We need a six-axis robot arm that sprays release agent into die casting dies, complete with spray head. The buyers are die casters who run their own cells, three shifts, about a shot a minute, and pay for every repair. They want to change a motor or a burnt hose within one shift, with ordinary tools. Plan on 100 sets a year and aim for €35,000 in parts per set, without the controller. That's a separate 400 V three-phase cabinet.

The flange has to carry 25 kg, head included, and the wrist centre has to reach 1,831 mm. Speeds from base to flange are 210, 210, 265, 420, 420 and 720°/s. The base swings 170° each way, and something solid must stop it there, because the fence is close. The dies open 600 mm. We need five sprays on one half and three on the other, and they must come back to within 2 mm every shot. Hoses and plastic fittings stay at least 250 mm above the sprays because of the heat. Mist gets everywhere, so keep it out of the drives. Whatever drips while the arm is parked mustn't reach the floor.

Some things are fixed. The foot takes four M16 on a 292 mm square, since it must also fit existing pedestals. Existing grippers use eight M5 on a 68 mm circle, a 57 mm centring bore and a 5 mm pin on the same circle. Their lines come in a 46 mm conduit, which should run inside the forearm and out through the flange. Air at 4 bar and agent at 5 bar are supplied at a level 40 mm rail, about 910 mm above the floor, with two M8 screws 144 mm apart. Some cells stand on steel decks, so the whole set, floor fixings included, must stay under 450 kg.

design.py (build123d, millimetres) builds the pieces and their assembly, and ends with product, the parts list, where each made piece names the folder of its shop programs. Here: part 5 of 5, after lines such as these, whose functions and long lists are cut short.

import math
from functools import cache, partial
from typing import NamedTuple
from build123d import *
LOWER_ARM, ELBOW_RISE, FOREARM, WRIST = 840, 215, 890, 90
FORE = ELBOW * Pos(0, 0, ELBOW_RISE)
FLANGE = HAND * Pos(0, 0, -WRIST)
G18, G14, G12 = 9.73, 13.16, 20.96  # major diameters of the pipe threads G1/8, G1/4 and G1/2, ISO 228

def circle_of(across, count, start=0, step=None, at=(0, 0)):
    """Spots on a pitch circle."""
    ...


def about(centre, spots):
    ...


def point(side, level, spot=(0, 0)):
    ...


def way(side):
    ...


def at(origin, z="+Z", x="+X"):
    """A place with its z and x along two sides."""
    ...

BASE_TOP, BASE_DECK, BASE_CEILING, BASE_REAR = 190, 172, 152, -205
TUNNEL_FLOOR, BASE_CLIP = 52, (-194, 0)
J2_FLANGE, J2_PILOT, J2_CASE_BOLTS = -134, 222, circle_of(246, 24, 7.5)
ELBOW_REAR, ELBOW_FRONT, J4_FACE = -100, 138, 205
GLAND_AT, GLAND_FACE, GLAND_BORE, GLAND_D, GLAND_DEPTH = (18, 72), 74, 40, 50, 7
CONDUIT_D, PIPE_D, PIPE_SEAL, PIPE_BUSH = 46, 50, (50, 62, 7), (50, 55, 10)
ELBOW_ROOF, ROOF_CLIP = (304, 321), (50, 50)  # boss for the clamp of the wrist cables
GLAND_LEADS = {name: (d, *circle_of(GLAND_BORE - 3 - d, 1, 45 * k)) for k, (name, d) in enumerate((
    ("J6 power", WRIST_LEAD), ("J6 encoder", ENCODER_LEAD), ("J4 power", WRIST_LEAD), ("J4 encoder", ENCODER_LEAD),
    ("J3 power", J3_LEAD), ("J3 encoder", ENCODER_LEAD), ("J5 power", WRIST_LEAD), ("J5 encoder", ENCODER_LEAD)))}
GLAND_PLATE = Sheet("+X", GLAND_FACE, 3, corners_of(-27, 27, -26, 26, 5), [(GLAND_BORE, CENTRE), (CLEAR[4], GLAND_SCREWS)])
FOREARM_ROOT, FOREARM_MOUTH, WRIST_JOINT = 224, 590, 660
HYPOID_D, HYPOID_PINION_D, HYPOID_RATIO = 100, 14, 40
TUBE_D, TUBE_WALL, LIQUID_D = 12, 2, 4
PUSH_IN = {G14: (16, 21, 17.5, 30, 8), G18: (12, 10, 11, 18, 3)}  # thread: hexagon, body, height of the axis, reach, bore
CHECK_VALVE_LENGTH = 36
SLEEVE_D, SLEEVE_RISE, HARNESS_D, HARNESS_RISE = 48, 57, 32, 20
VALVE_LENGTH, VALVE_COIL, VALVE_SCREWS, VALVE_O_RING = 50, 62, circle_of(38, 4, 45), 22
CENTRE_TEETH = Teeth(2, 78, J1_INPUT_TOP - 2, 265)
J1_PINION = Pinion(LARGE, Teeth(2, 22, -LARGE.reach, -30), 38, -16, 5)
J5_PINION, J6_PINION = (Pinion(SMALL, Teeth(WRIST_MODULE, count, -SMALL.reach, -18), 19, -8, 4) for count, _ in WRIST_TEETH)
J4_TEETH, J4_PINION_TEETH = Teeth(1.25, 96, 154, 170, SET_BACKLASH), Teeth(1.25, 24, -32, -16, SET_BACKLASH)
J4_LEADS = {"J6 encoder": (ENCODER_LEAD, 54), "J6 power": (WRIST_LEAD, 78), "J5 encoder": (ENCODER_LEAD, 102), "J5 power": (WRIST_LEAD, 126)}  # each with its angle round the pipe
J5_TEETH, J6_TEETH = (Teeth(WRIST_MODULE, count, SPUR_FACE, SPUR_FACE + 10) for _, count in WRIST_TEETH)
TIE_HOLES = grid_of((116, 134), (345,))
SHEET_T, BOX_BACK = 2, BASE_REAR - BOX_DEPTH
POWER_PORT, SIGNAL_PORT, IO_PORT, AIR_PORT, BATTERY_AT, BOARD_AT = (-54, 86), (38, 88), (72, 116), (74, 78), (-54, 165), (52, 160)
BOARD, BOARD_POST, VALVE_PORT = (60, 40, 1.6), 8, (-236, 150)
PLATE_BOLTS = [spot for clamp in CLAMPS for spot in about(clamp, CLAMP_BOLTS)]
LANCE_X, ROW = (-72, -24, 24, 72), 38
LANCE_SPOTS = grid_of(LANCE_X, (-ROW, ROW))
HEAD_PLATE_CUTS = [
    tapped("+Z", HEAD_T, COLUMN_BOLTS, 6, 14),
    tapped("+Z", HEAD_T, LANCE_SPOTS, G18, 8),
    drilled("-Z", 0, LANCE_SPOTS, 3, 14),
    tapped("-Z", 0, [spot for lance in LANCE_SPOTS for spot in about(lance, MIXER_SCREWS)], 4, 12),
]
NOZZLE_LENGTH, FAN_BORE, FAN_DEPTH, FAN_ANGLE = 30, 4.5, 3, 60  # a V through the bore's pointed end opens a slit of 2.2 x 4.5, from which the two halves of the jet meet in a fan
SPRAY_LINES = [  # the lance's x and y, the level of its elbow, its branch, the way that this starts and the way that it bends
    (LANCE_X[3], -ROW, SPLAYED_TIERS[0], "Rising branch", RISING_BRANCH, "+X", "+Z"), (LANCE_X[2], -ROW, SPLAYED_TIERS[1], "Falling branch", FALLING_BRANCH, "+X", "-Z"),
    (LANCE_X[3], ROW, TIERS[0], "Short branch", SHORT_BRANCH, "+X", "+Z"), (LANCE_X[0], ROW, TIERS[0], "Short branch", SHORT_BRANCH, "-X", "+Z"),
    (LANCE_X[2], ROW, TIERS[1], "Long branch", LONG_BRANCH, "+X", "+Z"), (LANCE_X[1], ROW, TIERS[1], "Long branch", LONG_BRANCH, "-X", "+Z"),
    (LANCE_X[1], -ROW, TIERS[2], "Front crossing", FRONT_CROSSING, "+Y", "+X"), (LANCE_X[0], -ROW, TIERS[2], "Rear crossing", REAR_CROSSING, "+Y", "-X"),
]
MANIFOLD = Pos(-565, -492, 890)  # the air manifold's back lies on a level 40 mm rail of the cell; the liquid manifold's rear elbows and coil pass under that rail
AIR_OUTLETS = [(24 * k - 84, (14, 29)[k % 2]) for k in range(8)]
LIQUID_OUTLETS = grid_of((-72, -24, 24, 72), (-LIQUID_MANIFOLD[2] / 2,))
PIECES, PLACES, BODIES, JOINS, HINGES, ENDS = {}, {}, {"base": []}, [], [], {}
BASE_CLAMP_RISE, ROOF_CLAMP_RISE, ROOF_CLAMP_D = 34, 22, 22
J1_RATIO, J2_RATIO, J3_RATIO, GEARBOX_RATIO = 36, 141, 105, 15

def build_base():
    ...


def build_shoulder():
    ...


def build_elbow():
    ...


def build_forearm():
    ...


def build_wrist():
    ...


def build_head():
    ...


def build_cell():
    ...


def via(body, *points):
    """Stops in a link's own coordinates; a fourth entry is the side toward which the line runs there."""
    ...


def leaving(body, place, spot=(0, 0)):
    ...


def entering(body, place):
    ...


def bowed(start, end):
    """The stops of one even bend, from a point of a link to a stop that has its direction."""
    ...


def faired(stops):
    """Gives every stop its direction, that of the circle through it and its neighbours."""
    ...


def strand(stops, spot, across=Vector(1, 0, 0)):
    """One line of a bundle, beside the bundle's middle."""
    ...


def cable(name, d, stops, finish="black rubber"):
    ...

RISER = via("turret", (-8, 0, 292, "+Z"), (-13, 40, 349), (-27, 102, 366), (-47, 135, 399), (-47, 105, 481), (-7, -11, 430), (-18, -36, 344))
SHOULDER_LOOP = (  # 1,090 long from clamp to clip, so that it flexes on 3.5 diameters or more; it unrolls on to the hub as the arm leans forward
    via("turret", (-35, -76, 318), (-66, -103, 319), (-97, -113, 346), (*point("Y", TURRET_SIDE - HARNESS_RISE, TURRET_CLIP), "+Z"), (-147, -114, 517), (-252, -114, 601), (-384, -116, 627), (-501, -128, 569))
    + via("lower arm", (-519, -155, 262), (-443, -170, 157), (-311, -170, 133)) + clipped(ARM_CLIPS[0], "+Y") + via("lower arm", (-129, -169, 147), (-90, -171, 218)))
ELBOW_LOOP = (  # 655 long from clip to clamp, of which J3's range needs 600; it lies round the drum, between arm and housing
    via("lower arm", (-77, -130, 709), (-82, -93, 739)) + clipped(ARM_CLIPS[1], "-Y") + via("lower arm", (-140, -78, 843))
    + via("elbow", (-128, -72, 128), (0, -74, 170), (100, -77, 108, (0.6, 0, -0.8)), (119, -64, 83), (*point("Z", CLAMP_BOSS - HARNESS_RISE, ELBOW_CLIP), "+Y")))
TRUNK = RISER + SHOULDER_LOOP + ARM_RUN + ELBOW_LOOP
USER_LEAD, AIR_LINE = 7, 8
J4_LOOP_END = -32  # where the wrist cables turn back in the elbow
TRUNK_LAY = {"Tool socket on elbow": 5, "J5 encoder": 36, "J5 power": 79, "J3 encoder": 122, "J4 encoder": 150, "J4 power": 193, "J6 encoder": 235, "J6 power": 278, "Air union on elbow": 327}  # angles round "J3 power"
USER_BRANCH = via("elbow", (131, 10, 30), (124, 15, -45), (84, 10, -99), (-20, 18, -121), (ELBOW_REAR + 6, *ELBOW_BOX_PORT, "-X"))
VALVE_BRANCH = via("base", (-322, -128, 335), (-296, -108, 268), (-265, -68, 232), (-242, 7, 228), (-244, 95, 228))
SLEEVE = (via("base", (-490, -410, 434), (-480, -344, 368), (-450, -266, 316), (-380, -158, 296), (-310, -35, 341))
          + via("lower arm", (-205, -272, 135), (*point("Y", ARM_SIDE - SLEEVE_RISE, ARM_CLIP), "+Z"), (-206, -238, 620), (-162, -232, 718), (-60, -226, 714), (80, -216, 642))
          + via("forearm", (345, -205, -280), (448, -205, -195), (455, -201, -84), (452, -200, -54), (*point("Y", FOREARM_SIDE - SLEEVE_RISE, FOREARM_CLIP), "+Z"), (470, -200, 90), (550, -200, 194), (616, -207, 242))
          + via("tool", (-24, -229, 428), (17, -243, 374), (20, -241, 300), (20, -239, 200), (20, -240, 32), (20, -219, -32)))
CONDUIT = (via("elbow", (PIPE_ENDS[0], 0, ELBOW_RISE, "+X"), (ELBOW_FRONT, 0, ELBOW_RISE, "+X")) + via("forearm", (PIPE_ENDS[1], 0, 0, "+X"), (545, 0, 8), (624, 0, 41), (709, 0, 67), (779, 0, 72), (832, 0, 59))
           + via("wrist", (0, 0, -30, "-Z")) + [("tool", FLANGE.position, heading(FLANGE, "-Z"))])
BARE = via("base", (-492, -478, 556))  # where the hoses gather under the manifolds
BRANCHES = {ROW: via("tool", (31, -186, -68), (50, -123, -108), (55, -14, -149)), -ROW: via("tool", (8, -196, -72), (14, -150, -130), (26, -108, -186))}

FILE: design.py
def harness():
    """Every motor has a cable for power and brake and one for its encoder; they rise through J1 and the lower arm, with a free loop, held at both ends, at J2 and at J3."""
    power, signal, user, air = (ENDS[f"{name} on base"] for name in ("Power socket", "Signal socket", "User socket", "Air union"))

    def from_box(source, pin, top):
        """From the clamp in the tunnel the bundle sags under the tube, which leaves it 60 of slack for the twist of J1."""
        x, y = top[1].X, top[1].Y
        return leaving(*source, pin) + via("base", (BASE_CLIP[0], y, TUNNEL_FLOOR + BASE_CLAMP_RISE - x, "+X"), (-120, y, 80 - x), (-25, y, 32 - x, "+X"),
                                           (25 + x, y, 85, "+Z"), (x, y, BASE_CEILING + 10, "+Z"))

    def to_wrist(name, *rise):
        """From the clamp under the elbow's roof a free loop, 400 long, runs back and then along the through pipe, on which it winds as J4 turns; the lead guide holds its other end."""
        d, turn = J4_LEADS[name]
        y, z = circle_of(ROOF_CLAMP_D - 1 - d, 4, -135, at=(ROOF_CLIP[1], ELBOW_ROOF[0] - ROOF_CLAMP_RISE))[list(J4_LEADS).index(name)]
        u, v = circle_of(PIPE_D + d, 1, turn)[0]
        plug = (FORE.inverse() * ENDS[name][1]).position.Z
        on_pipe = via("elbow", (J4_LOOP_END, u, v + ELBOW_RISE, "+X"))
        return (via("elbow", *rise, (ROOF_CLIP[0], y, z, "-X")) + bowed((J4_LOOP_END, y + 12, z + 7), on_pipe) + on_pipe
                + via("forearm", (ELBOW_FRONT - 10, u, v, "+X"), (FOREARM_ROOT + 12, u, v, "+X"), (310, 5 - turn / 3, 29 + plug / 4), (385, -71, plug), (445, -111, plug)))

    to_plug = lambda name, start: bowed(start, entering(*ENDS[name]))
    ways = {
        "J3 power": via("elbow", (43, 10, 73), (4, 40, 61), (7, 98, 57)) + to_plug("J3 power", (24, 148, 59)), "J3 encoder": via("elbow", (15, 20, 57), (-16, 55, 58), (-24, 89, 58)),
        "Tool socket on elbow": strand(USER_BRANCH, (0, 4)) + via("elbow", (-130, 62, -96), (-132, 120, 20)),
        "Air union on elbow": strand(USER_BRANCH, (0, -4)) + via("elbow", (-130, 72, -104), (-130, 132, -10)),
        "J4 power": via("elbow", (20, 32, 94), (-4, 57, 135), (4, 50, 204), (69, 43, 211), (87, 40, 169), (63, 40, 138)),
        "J4 encoder": via("elbow", (0, 14, 88), (-41, 52, 113), (-55, 56, 167), (-20, 44, 211), (8, 36, 173)),
        "J6 power": to_wrist("J6 power", (26, 45, 84), (14, 58, 122), (45, 62, 175), (89, 58, 230), (80, 54, 264)),
        "J6 encoder": to_wrist("J6 encoder", (34, 45, 91), (30, 58, 125), (61, 64, 169), (86, 45, 234), (77, 46, 268)),
        "J5 power": to_wrist("J5 power", (14, 40, 70), (-1, 62, 118), (31, 73, 174), (97, 63, 228), (90, 49, 271)),
        "J5 encoder": to_wrist("J5 encoder", (21, 52, 72), (8, 64, 124), (46, 75, 171), (100, 72, 228), (90, 58, 274)),
    }
    sizes = {"Tool socket on elbow": USER_LEAD, "Air union on elbow": AIR_LINE}
    for name, (d, spot) in GLAND_LEADS.items():
        sizes[name] = d
        ways[name] = via("elbow", *[(x, *about(GLAND_AT, [spot])[0], "-X") for x in (GLAND_FACE + GLAND_PLATE.t, GLAND_FACE - GLAND_DEPTH)]) + ways[name]
    ways["J3 power"] = via("elbow", (113, -4, 72)) + ways["J3 power"]  # from the middle of the bundle to the gland's rim
    lines, pins = [], circle_of(24, 6)
    sources = {"power": iter([(power, pin) for pin in pins]), "encoder": iter([(signal, pin) for pin in circle_of(14, 6)]), "socket": iter([(user, (0, -4))]), "union": iter([(air, (0, 0))])}
    for name, rest in ways.items():
        d = sizes[name]
        trunk = strand(TRUNK, circle_of(HARNESS_D - 1 - d, 1, TRUNK_LAY[name])[0] if name in TRUNK_LAY else (0, 0))
        lines.append(cable(name, d, from_box(*next(sources[name.split()[1]]), trunk[0]) + trunk + rest + entering(*ENDS[name])))
    for name, d, stops in (
            ("J1 power", 12, via("turret", (9, 16, 290, "+Z"), (7, 50, 341), (-10, 120, 355), (-72, 151, 381), (-153, 139, 378)) + to_plug("J1 power", (-173, 130, 337))),
            ("J1 encoder", 6, via("turret", (0, 21, 292, "+Z"), (2, 58, 324), (-13, 100, 315), (-64, 98, 333), (-80, 76, 390, "+Z"))),
            ("J2 power", 12, via("turret", (17, 6, 292, "+Z"), (18, 38, 345), (63, 109, 350), (137, 93, 333), (157, 11, 315), (182, -54, 335), (185, -65, 360)) + to_plug("J2 power", (175, -63, 393))),
            ("J2 encoder", 6, via("turret", (20, -6, 292, "+Z"), (44, 41, 327), (76, 98, 324), (140, 76, 312), (183, -4, 330), (186, -31, 385), (177, -25, 438), (148, 30, 445, "+Y")))):
        lines.append(cable(name, d, from_box(*next(sources[name.split()[1]]), stops[0]) + stops + entering(*ENDS[name])))
    earth = partial(cable, "earth lead", 3.5, finish="#8fb31a plastic")
    to_arm = strand(TRUNK, circle_of(15, 1, (TRUNK_LAY["J3 encoder"] + TRUNK_LAY["J4 encoder"]) / 2)[0])[:len(RISER + SHOULDER_LOOP) - 3]
    to_turret = via("turret", (10, -19, 292, "+Z"), (24, -38, 314), (56, -46, 297))
    lines += [earth(leaving(*power, (0, -20)) + via("base", (-235, -20, 125)) + entering(*ENDS["earth of base"])),
              earth(leaving(*ENDS["earth of base"]) + via("base", (-222, -30, 145), (-225, -90, 120)) + entering(*ENDS["earth of box"])),
              earth(from_box(power, (0, 20), to_turret[0]) + to_turret + entering(*ENDS["earth of turret"])),
              earth(from_box(power, (0, 0), to_arm[0]) + to_arm + via("lower arm", (-196, -164, 190)) + entering(*ENDS["earth of lower arm"])),
              cable("valve supply", 5, leaving(*user, (0, 5)) + via("base", (-244, 64, 134)) + entering(*ENDS["Valve socket on base"]))]
    for k, colour in enumerate(("red plastic", "black rubber")):
        board, side = ENDS["board"][1] * Pos(0, 0, BOARD[2]), 2.5 - 5 * k
        lines += [cable("battery lead", 2, via("base", (BOX_BACK, BATTERY_AT[0], BATTERY_AT[1] + side, "+X"), (BOX_BACK + 40, -4, BATTERY_AT[1] + side)) + entering("base", board * Pos(-22, side)), colour),
                  cable("encoder backup lead", 2, leaving("base", board, (22, side)) + via("base", (BOX_BACK + 50, 50, 130 + side)) + entering("base", signal[1] * Pos(side, 11)), colour)]
    return lines


def mouth(name, k, d):
    return PLACES[name][k] * at((PUSH_IN[d][3], 0, PUSH_IN[d][2]), "+X", "+Z")


def hoses():
    """An air hose and a thin tube of release agent for each lance, in one sleeve."""
    lines = [cable("hose sleeve", SLEEVE_D, SLEEVE, "#b9bda4 paint"), cable("wrist conduit", CONDUIT_D, CONDUIT, "black plastic")]  # this head leaves the conduit empty; its corrugations are drawn smooth
    lines += [cable("harness sleeve", HARNESS_D, stops) for stops in (faired(TRUNK)[len(RISER):][:len(SHOULDER_LOOP)], faired(TRUNK)[-len(ELBOW_LOOP):], USER_BRANCH, VALVE_BRANCH)]
    for k, ((x, y), outer, inner) in enumerate(zip(LANCE_SPOTS, circle_of(32, 8), circle_of(12, 8))):
        turn = 45 + 90 * LANCE_X.index(x)
        fan = via("tool", (23 + 0.7 * x, 53, -200)) if y > 0 else []
        lines.append(cable("air hose", TUBE_D, leaving("base", mouth("Air elbow", 8 + k, G14)) + strand(BARE + SLEEVE, outer) + strand(BRANCHES[y], circle_of(17, 1, turn)[0]) + fan
                           + entering("tool", mouth("Air elbow", k, G14)), "#f0dc14 plastic"))
        fan = via("tool", (34 + x / 8, 36, -186)) if y > 0 else []
        under = [("base", (MANIFOLD * Pos(u, LIQUID_OUTLETS[k % 4][0], -50)).position, way("+X")) for u in (-33, 24) if k > 3]
        lines.append(cable("release agent tube", LIQUID_D, leaving("base", mouth("Liquid elbow", k, G18)) + under + strand(BARE + SLEEVE, inner) + strand(BRANCHES[y], circle_of(23, 1, turn + 45)[0]) + fan
                           + entering("tool", PLACES["Check valve"][k] * Pos(0, 0, CHECK_VALVE_LENGTH)), "black plastic"))
    for k, valve in enumerate(PLACES["Solenoid valve"]):
        port = PLACES["Valve socket"][0] * Pos(5 * k - 2.5, 0, 34)
        lines.append(cable("valve lead", 4, leaving("base", valve * at((VALVE_COIL - 8 - 10 * k, 0, 46))) + via("base", (-606, -316 - 10 * k, 800 - 20 * k, "-Z"), (-540, -424, 660 - 6 * k))
                           + strand(BARE + SLEEVE[:4] + via("base", (-350, -140, 346)) + VALVE_BRANCH + via("base", (-238, 160, 218), (-236, 182, 176)), (4 * k - 2, 0)) + entering("base", port)))
    return lines


def ties():
    loops = [(SLEEVE_D + 3, faired(SLEEVE)[k]) for k in (0, 13, 14, 17)] + [(46, faired(BARE + SLEEVE)[0])] + [(32, stop) for stops in BRANCHES.values() for stop in faired(stops)]
    loops += [(76, *via("tool", (16, -227, z, "+Z"))) for z in (72, 200)]  # round sleeve and post
    loops += [(26, *via("turret", (-172.5, (TIE_HOLES[0][0] + TIE_HOLES[1][0]) / 2, TIE_HOLES[0][1], "+Z")))]  # through the harness bracket
    round_ = lambda body, place, d: [(body, place.from_local_coords((u, v)), place.z_dir.cross(place.from_local_coords((u, v)) - place.origin).normalized()) for u, v in circle_of(d, 9, step=45)]
    markers = [cable("marker tie", 2.5, round_("base", Plane(mouth("Air elbow", 8 + k, G14) * Pos(0, 0, z - 4)), TUBE_D + 2.5), "white plastic") for k, (_, z) in enumerate(AIR_OUTLETS)]
    return markers + [cable("cable tie", 3, round_(body, Plane(middle, z_dir=ahead), d), "black plastic") for d, (body, middle, ahead) in loops]


def passage(medium, bar, bore, *mouths):
    inlet, outlet = ((place * Pos(0, 0, -2)).position for place in mouths)
    return {"of": medium, "bar": bar, "in": inlet, "out": outlet, "bore": bore}


def passages():
    """Through each manifold, and through the first lance."""
    air, liquid = (valve * Pos(0, 0, VALVE_LENGTH) for valve in PLACES["Solenoid valve"])
    k, orifice = LANCE_SPOTS.index(SPRAY_LINES[0][:2]), PLACES["Nozzle"][0] * at((0, 0, -NOZZLE_LENGTH), "-Z")
    return [passage("air", 4, 6, air, mouth("Air elbow", 8, G14)), passage("water", 5, 2, liquid, mouth("Liquid elbow", 0, G18)),
            passage("air", 4, 2, mouth("Air elbow", k, G14), orifice), passage("water", 5, 1.5, PLACES["Check valve"][k] * Pos(0, 0, CHECK_VALVE_LENGTH), orifice)]


def close_positions(side, level, spots, zone):
    """Holes that are held within a zone of that diameter; level lies inside them."""
    return [{"at": list(point(side, level, spot)), "position": zone} for spot in spots]


TOLERANCES = {
    "Lower arm": {"features": close_positions("Y", J2_FLANGE - 5, J2_CASE_BOLTS, 0.3)},
    "together": [["Base", "Mounting plate"], ["Mitre gear", "Cross shaft"], ["Mitre gear", "Tool flange"]],
}


def copies(name):
    piece = PIECES[name].build()
    return [place * piece for place in PLACES[name]]


if __name__ == "__main__":
    order = [step for build in (build_base, build_shoulder, build_elbow, build_forearm, build_wrist, build_head, build_cell) for steps_ in build() for step in steps_]
    assembly = Compound(children=[
        *copies("Mounting plate"),  # Mounting plate
        *copies("Base pin"),  # Base pin
        *copies("J1 reducer input"),  # J1 reducer input
        *copies("J1 reducer carrier"),  # J1 reducer carrier
        *copies("J1 reducer case"),  # J1 reducer case
        *copies("J1 carrier O-ring"),  # J1 carrier O-ring
        *copies("J1 case O-ring"),  # J1 case O-ring
        *copies("Carrier pin"),  # Carrier pin
        *copies("Cable tube"),  # Cable tube
        *copies("Cable tube screw"),  # Cable tube screw
        *copies("Base"),  # Base
        *copies("J1 carrier screw"),  # J1 carrier screw
        *copies("Base bolt"),  # Base bolt
        *copies("Packing"),  # Packing
        *copies("Clamp plate"),  # Clamp plate
        *copies("Stop block pin"),  # Stop block pin
        *copies("Stop block"),  # Stop block
        *copies("Stop block screw"),  # Stop block screw
        *copies("Base earth screw"),  # Base earth screw
        *copies("Grease plug"),  # Grease plug
        *copies("Box post"),  # Box post
        *copies("Earth terminal M6"),  # Earth terminal M6
        *copies("Toothed washer M6"),  # Toothed washer M6
        *copies("Earth screw"),  # Earth screw
        *copies("Base harness clamp"),  # Base harness clamp
        *copies("Box gasket"),  # Box gasket
        *copies("Connector box"),  # Connector box
        *copies("Connector box end"),  # Connector box end
        *copies("Clinch nut"),  # Clinch nut
        *copies("Box earth screw"),  # Box earth screw
        *copies("Earth terminal M4"),  # Earth terminal M4
        *copies("Toothed washer M4"),  # Toothed washer M4
        *copies("Earth nut"),  # Earth nut
        *copies("Board post"),  # Board post
        *copies("Battery board"),  # Battery board
        *copies("Board screw"),  # Board screw
        *copies("Power socket"),  # Power socket
        *copies("Lock nut M63"),  # Lock nut M63
        *copies("Signal socket"),  # Signal socket
        *copies("Lock nut M25"),  # Lock nut M25
        *copies("User socket"),  # User socket
        *copies("Air union"),  # Air union
        *copies("Lock nut M16"),  # Lock nut M16
        *copies("Valve socket"),  # Valve socket
        *copies("Battery case"),  # Battery case
        *copies("Battery case screw"),  # Battery case screw
        *copies("Connector box screw"),  # Connector box screw
        *copies("Plate bolt"),  # Plate bolt
        *copies("Connector guard"),  # Connector guard
        *copies("Guard screw"),  # Guard screw
        *copies("Centre gear"),  # Centre gear
        *copies("Centre gear screw"),  # Centre gear screw
        *copies("Turret"),  # Turret
        *copies("J1 seal"),  # J1 seal
        *copies("Harness clamp"),  # Harness clamp
        *copies("Stop dog"),  # Stop dog
        *copies("Stop dog screw"),  # Stop dog screw
        *copies("J1 case screw"),  # J1 case screw
        *copies("Large motor stator"),  # Large motor stator
        *copies("Large motor rotor"),  # Large motor rotor
        *copies("Large motor brake"),  # Large motor brake
        *copies("Large motor encoder"),  # Large motor encoder
        *copies("Large motor key"),  # Large motor key
        *copies("Motor O-ring"),  # Motor O-ring
        *copies("Power plug M40"),  # Power plug M40
        *copies("Encoder plug M12"),  # Encoder plug M12
        *copies("J1 pinion"),  # J1 pinion
        *copies("Set screw M5"),  # Set screw M5
        *copies("Motor screw M8x25"),  # Motor screw M8x25
        *copies("J2 reducer carrier"),  # J2 reducer carrier
        *copies("J2 reducer case"),  # J2 reducer case
        *copies("J2 carrier O-ring"),  # J2 carrier O-ring
        *copies("J2 case O-ring"),  # J2 case O-ring
        *copies("Lower arm"),  # Lower arm
        *copies("Harness clip"),  # Harness clip
        *copies("Harness clip screw"),  # Harness clip screw
        *copies("J2 ring screw"),  # J2 ring screw
        *copies("Grease nipple"),  # Grease nipple
        *copies("J2 carrier screw"),  # J2 carrier screw
        *copies("J2 input gear"),  # J2 input gear
        *copies("J2 draw screw"),  # J2 draw screw
        *copies("Eye bolt"),  # Eye bolt
        *copies("Harness bracket"),  # Harness bracket
        *copies("Harness bracket screw"),  # Harness bracket screw
        *copies("Hood cushion"),  # Hood cushion
        *copies("Hood"),  # Hood
        *copies("Hood screw"),  # Hood screw
        *copies("J3 reducer carrier"),  # J3 reducer carrier
        *copies("J3 reducer case"),  # J3 reducer case
        *copies("J3 carrier O-ring"),  # J3 carrier O-ring
        *copies("J3 case O-ring"),  # J3 case O-ring
        *copies("Elbow housing"),  # Elbow housing
        *copies("J3 ring screw"),  # J3 ring screw
        *copies("Pressure ring"),  # Pressure ring
        *copies("J3 carrier screw"),  # J3 carrier screw
        *copies("Arm cap"),  # Arm cap
        *copies("Arm cap screw"),  # Arm cap screw
        *copies("Elbow motor stator"),  # Elbow motor stator
        *copies("Elbow motor rotor"),  # Elbow motor rotor
        *copies("Elbow motor brake"),  # Elbow motor brake
        *copies("Elbow motor encoder"),  # Elbow motor encoder
        *copies("Elbow motor key"),  # Elbow motor key
        *copies("Power plug M23"),  # Power plug M23
        *copies("J3 input gear"),  # J3 input gear
        *copies("J3 draw screw"),  # J3 draw screw
        *copies("Motor screw M6x20"),  # Motor screw M6x20
        *copies("Wrist cable clamp"),  # Wrist cable clamp
        *copies("Forearm"),  # Forearm
        *copies("Conduit grommet"),  # Conduit grommet
        *copies("Seal sleeve"),  # Seal sleeve
        *copies("Seal ring"),  # Seal ring
        *copies("Joint seal"),  # Joint seal
        *copies("J4 bearing inner ring"),  # J4 bearing inner ring
        *copies("J4 bearing outer ring"),  # J4 bearing outer ring
        *copies("J4 gear"),  # J4 gear
        *copies("J4 gear screw"),  # J4 gear screw
        *copies("Gear case"),  # Gear case
        *copies("Hub seal"),  # Hub seal
        *copies("Housing pin"),  # Housing pin
        *copies("Housing diamond pin"),  # Housing diamond pin
        *copies("J4 bearing screw"),  # J4 bearing screw
        *copies("Through pipe"),  # Through pipe
        *copies("Pipe bush"),  # Pipe bush
        *copies("Lead guide"),  # Lead guide
        *copies("Eccentric lock screw"),  # Eccentric lock screw
        *copies("Pipe screw"),  # Pipe screw
        *copies("Eccentric ring"),  # Eccentric ring
        *copies("Gearbox housing"),  # Gearbox housing
        *copies("Gearbox output"),  # Gearbox output
        *copies("Gearbox input"),  # Gearbox input
        *copies("J4 pinion key"),  # J4 pinion key
        *copies("J4 pinion"),  # J4 pinion
        *copies("J4 pinion washer"),  # J4 pinion washer
        *copies("J4 pinion screw"),  # J4 pinion screw
        *copies("Roll motor stator"),  # Roll motor stator
        *copies("Roll motor rotor"),  # Roll motor rotor
        *copies("Roll motor brake"),  # Roll motor brake
        *copies("Roll motor encoder"),  # Roll motor encoder
        *copies("Roll motor key"),  # Roll motor key
        *copies("Power plug M17"),  # Power plug M17
        *copies("Motor screw M5x90"),  # Motor screw M5x90
        *copies("Gear case screw"),  # Gear case screw
        *copies("Pipe seal"),  # Pipe seal
        *copies("Cup gasket"),  # Cup gasket
        *copies("Motor cup"),  # Motor cup
        *copies("Motor cup screw"),  # Motor cup screw
        *copies("Side cover"),  # Side cover
        *copies("Side gasket"),  # Side gasket
        *copies("Gland insert"),  # Gland insert
        *copies("Gland plate"),  # Gland plate
        *copies("Gland screw"),  # Gland screw
        *copies("Side cover screw"),  # Side cover screw
        *copies("Elbow box"),  # Elbow box
        *copies("Elbow box end"),  # Elbow box end
        *copies("Box grommet"),  # Box grommet
        *copies("Box doubler"),  # Box doubler
        *copies("Tool socket"),  # Tool socket
        *copies("Elbow box screw"),  # Elbow box screw
        *copies("Box lid"),  # Box lid
        *copies("Lid gasket"),  # Lid gasket
        *copies("Box lid screw"),  # Box lid screw
        *copies("Wrist case"),  # Wrist case
        *copies("Wrist bearing inner ring"),  # Wrist bearing inner ring
        *copies("Wrist bearing outer ring"),  # Wrist bearing outer ring
        *copies("Retainer"),  # Retainer
        *copies("Retainer screw"),  # Retainer screw
        *copies("Tilt hub"),  # Tilt hub
        *copies("Cross bearing inner ring"),  # Cross bearing inner ring
        *copies("Cross bearing outer ring"),  # Cross bearing outer ring
        *copies("Cross spacer"),  # Cross spacer
        *copies("Cross shim"),  # Cross shim
        *copies("Cross shaft"),  # Cross shaft
        *copies("Mitre gear"),  # Mitre gear
        *copies("Mitre gear pin"),  # Mitre gear pin
        *copies("Mitre gear screw"),  # Mitre gear screw
        *copies("Gear shim"),  # Gear shim
        *copies("J5 hypoid ring"),  # J5 hypoid ring
        *copies("Hypoid ring pin"),  # Hypoid ring pin
        *copies("Hypoid ring screw"),  # Hypoid ring screw
        *copies("Pinion bearing"),  # Pinion bearing
        *copies("Pinion shim"),  # Pinion shim
        *copies("J5 hypoid pinion"),  # J5 hypoid pinion
        *copies("Shaft bearing inner ring"),  # Shaft bearing inner ring
        *copies("Shaft bearing outer ring"),  # Shaft bearing outer ring
        *copies("Drive shaft key"),  # Drive shaft key
        *copies("Keeper"),  # Keeper
        *copies("Keeper screw"),  # Keeper screw
        *copies("J5 gear"),  # J5 gear
        *copies("Gear washer"),  # Gear washer
        *copies("Gear screw"),  # Gear screw
        *copies("Motor plate pin"),  # Motor plate pin
        *copies("Motor plate diamond pin"),  # Motor plate diamond pin
        *copies("Motor plate"),  # Motor plate
        *copies("Wrist motor stator"),  # Wrist motor stator
        *copies("Wrist motor rotor"),  # Wrist motor rotor
        *copies("Wrist motor brake"),  # Wrist motor brake
        *copies("Wrist motor encoder"),  # Wrist motor encoder
        *copies("Wrist motor key"),  # Wrist motor key
        *copies("J5 pinion"),  # J5 pinion
        *copies("Set screw M4"),  # Set screw M4
        *copies("Motor screw M5x25"),  # Motor screw M5x25
        *copies("J6 hypoid pinion"),  # J6 hypoid pinion
        *copies("J6 gear"),  # J6 gear
        *copies("J6 pinion"),  # J6 pinion
        *copies("J6 hypoid ring"),  # J6 hypoid ring
        *copies("Cross shaft washer"),  # Cross shaft washer
        *copies("Cross shaft screw"),  # Cross shaft screw
        *copies("Wrist cover"),  # Wrist cover
        *copies("Wrist cover screw"),  # Wrist cover screw
        *copies("Wrist screw"),  # Wrist screw
        *copies("Grease way plug"),  # Grease way plug
        *copies("Hatch gasket"),  # Hatch gasket
        *copies("Hatch cover"),  # Hatch cover
        *copies("Hatch screw"),  # Hatch screw
        *copies("Ear O-ring"),  # Ear O-ring
        *copies("Wrist housing"),  # Wrist housing
        *copies("Bore seal"),  # Bore seal
        *copies("Bearing liner"),  # Bearing liner
        *copies("Seal collar"),  # Seal collar
        *copies("Tool flange"),  # Tool flange
        *copies("Flange pin"),  # Flange pin
        *copies("Bearing cap"),  # Bearing cap
        *copies("Bearing cap screw"),  # Bearing cap screw
        *copies("Barrel screw"),  # Barrel screw
        *copies("Ear screw"),  # Ear screw
        *copies("Flange grommet"),  # Flange grommet
        *copies("Adapter"),  # Adapter
        *copies("Adapter screw"),  # Adapter screw
        *copies("Column"),  # Column
        *copies("Column plate"),  # Column plate
        *copies("Hose bracket"),  # Hose bracket
        *copies("Column foot"),  # Column foot
        *copies("Column plate screw"),  # Column plate screw
        *copies("Head plate"),  # Head plate
        *copies("Column foot screw"),  # Column foot screw
        *copies("Jet O-ring"),  # Jet O-ring
        *copies("Mixing block"),  # Mixing block
        *copies("Mixing block screw"),  # Mixing block screw
        *copies("Air elbow"),  # Air elbow
        *copies("Check valve"),  # Check valve
        *copies("Port seal"),  # Port seal
        *copies("Coupling"),  # Coupling
        *copies("Lance 321 mm"),  # Lance 321 mm
        *copies("Lance 361 mm"),  # Lance 361 mm
        *copies("Lance 301 mm"),  # Lance 301 mm
        *copies("Lance 341 mm"),  # Lance 341 mm
        *copies("Lance 381 mm"),  # Lance 381 mm
        *copies("Lance frame"),  # Lance frame
        *copies("Lance bar"),  # Lance bar
        *copies("Clamp screw"),  # Clamp screw
        *copies("Tube elbow"),  # Tube elbow
        *copies("Rising branch"),  # Rising branch
        *copies("Union"),  # Union
        *copies("Nozzle"),  # Nozzle
        *copies("Falling branch"),  # Falling branch
        *copies("Splay comb"),  # Splay comb
        *copies("Splay bar"),  # Splay bar
        *copies("Short branch"),  # Short branch
        *copies("Long branch"),  # Long branch
        *copies("Front crossing"),  # Front crossing
        *copies("Rear crossing"),  # Rear crossing
        *copies("Nozzle comb"),  # Nozzle comb
        *copies("Nozzle bar"),  # Nozzle bar
        *copies("Hose post"),  # Hose post
        *copies("Hose post screw"),  # Hose post screw
        *copies("Sleeve clamp"),  # Sleeve clamp
        *copies("Drip tray"),  # Drip tray
        *copies("Drip tray end"),  # Drip tray end
        *copies("Tray beam"),  # Tray beam
        *copies("Tray bracket"),  # Tray bracket
        *copies("Drain chute"),  # Drain chute
        *copies("Tray screw"),  # Tray screw
        *copies("Air manifold"),  # Air manifold
        *copies("Liquid manifold"),  # Liquid manifold
        *copies("Manifold screw"),  # Manifold screw
        *copies("Liquid elbow"),  # Liquid elbow
        *copies("Valve O-ring"),  # Valve O-ring
        *copies("Solenoid valve"),  # Solenoid valve
        *copies("Valve screw"),  # Valve screw
    ])

    product = {
        "name": "Six-axis hollow-wrist robot with die spray head",
        "yearly": 100,
        "pieces": {name: piece.entry for name, piece in PIECES.items()},
        "bodies": BODIES,
        "joins": JOINS,
        "tolerances": TOLERANCES,
        # The ranges are the bare arm's. In this cell the controller's zones keep arm, head and hoses off the floor, the tray and each other
        "joints": sorted(HINGES, key=lambda joint: "range" not in joint),
        "couples": [
            {"follows": "J1 input", "drive": "J1", "ratio": -J1_RATIO, "between": ["J1 reducer input-1", "J1 reducer case-1"], "unit": True},
            {"follows": "J1 rotor", "drive": "J1 input", "ratio": -CENTRE_TEETH.count / J1_PINION.teeth.count, "between": ["J1 pinion-1", "Centre gear-1"]},
            {"follows": "J2 rotor", "drive": "J2", "ratio": -J2_RATIO, "between": ["J2 input gear-1", "J2 reducer case-1"], "unit": True},
            {"follows": "J3 rotor", "drive": "J3", "ratio": -J3_RATIO, "between": ["J3 input gear-1", "J3 reducer case-1"], "unit": True},
            {"follows": "J4 pinion", "drive": "J4", "ratio": J4_TEETH.count / J4_PINION_TEETH.count, "between": ["J4 pinion-1", "J4 gear-1"]},
            {"follows": "J4 rotor", "drive": "J4 pinion", "ratio": GEARBOX_RATIO, "between": ["Gearbox input-1", "Gearbox output-1"], "unit": True},
            {"follows": "J5 shaft", "drive": "J5", "ratio": HYPOID_RATIO, "between": ["J5 hypoid pinion-1", "J5 hypoid ring-1"], "unit": True},
            {"follows": "J5 rotor", "drive": "J5 shaft", "ratio": J5_TEETH.count / J5_PINION.teeth.count, "between": ["J5 pinion-1", "J5 gear-1"]},
            {"follows": "J6 cross", "drive": "J6", "ratio": -1, "between": ["Mitre gear-1", "Mitre gear-2"]},
            {"follows": "J6 shaft", "drive": "J6 cross", "ratio": HYPOID_RATIO, "between": ["J6 hypoid pinion-1", "J6 hypoid ring-1"], "unit": True},
            {"follows": "J6 rotor", "drive": "J6 shaft", "ratio": J6_TEETH.count / J6_PINION.teeth.count, "between": ["J6 pinion-1", "J6 gear-1"]},
        ],
        "drives": [  # motor torque x ratio x efficiency (0.85 cycloidal, 0.73 hypoid), or the reducer's rating where that is less
            {"joint": "J1", "by": ["Large motor stator-1", "Large motor rotor-1"], "rated": 980, "peak": 2450, "speed": 210, "brake": True},
            {"joint": "J2", "by": ["Large motor stator-2", "Large motor rotor-2"], "rated": 1430, "peak": 3600, "speed": 210, "brake": True},
            {"joint": "J3", "by": ["Elbow motor stator-1", "Elbow motor rotor-1"], "rated": 600, "peak": 1500, "speed": 265, "brake": True},
            {"joint": "J4", "by": ["Roll motor stator-1", "Roll motor rotor-1"], "rated": 85, "peak": 210, "speed": 420, "brake": True},
            {"joint": "J5", "by": ["Wrist motor stator-1", "Wrist motor rotor-1"], "rated": 80, "peak": 200, "speed": 420, "brake": True},
            {"joint": "J6", "by": ["Wrist motor stator-2", "Wrist motor rotor-2"], "rated": 48, "peak": 130, "speed": 720, "brake": True, "with": "J5"},
        ],
        "tools": [{"on": "Tool flange-1", "at": FLANGE.position, "payload_kg": 25}],
        # The controller stands in its own cabinet; its rails come in at the connector box.
        #   Motor rail, 400 V three-phase from the six-axis amplifier, by the power socket; the motors' back EMF is 280 V at 5000 rpm.
        #     "J1 power" and "J2 power" 13 A, 40 A peak, on 46 A poles, 4 mm2 and 70 A M40 plugs; "J3 power" 8 A, 22 A peak, on 23 A poles, 1.5 mm2 and a 30 A M23 plug;
        #     "J4 power" to "J6 power" 4 A, 11 A peak, on 23 A poles, 0.75 mm2 and 14 A M17 plugs.
        #     The cabinet's breaker guards the rail; the amplifier trips on overcurrent, and on each motor's thermal protector, which it reads through the encoder.
        #   Earth: elbow and forearm by the earth cores of their motors; base, connector box, turret and lower arm each by an "earth lead" on a screw of its own.
        #   Brake rail, 24 V 4 A from the amplifier's brake output: a pair in each power cable. The brakes close by spring.
        #   Encoder rail, 5 V 2 A from the amplifier, by the signal socket: "J1 encoder" to "J6 encoder", each to its feedback input.
        #     Supply pair, data pair and screen take 5 poles for each encoder, 30 of the 37.
        #   Backup rail, 6 V 1 mA from the battery case, through the fuse and diode of the battery board, spliced behind the signal socket to a pair in each encoder cable.
        #   User rail, 24 V 2 A from the controller's I/O, by the user socket: 12 of its 19 poles go on 0.25 mm2 to the tool socket on the elbow box,
        #     and 4 by the valve socket to the two solenoid valves of the manifolds.
        #   The stop buttons of cabinet and pendant open two contactors ahead of the amplifier, which cuts the motor and brake rails.
        "cables": harness() + hoses() + ties(),
        "order": order,
        "show": [
            {"move": {"J2": 12, "J3": -32, "J5": 20}, "seconds": 0.7},
            {"move": {"J1": 88, "J2": 40, "J3": -52, "J5": 12}, "seconds": 1},
            {"move": {"J2": 52, "J3": -40, "J5": -12}, "seconds": 0.6},
            {"move": {"J4": 30, "J6": -22}, "seconds": 0.6},
            {"move": {"J4": -30, "J6": 22}, "seconds": 0.7},
            {"move": {"J4": 0, "J5": -55, "J6": 0}, "seconds": 0.5},
            {"move": {"J2": 30, "J3": -52, "J5": 22}, "seconds": 0.6},
            {"move": {"J1": 175}, "seconds": 0.8},
            {"move": {"J1": 0, "J2": 0, "J3": 0, "J5": 0}, "seconds": 1.4},
        ],
        "stands": False,
        "mounted": ["Mounting plate-1", *[f"Plate bolt-{k + 1}" for k in range(len(PLATE_BOLTS))], "Air manifold-1"],  # floor anchors and the cell's rail are left out
        "spec": {"grams": 370000, "flows": passages()},  # the arm's 250 kg, with an estimated 120 kg of floor plates, tray, spray head and manifolds
    }
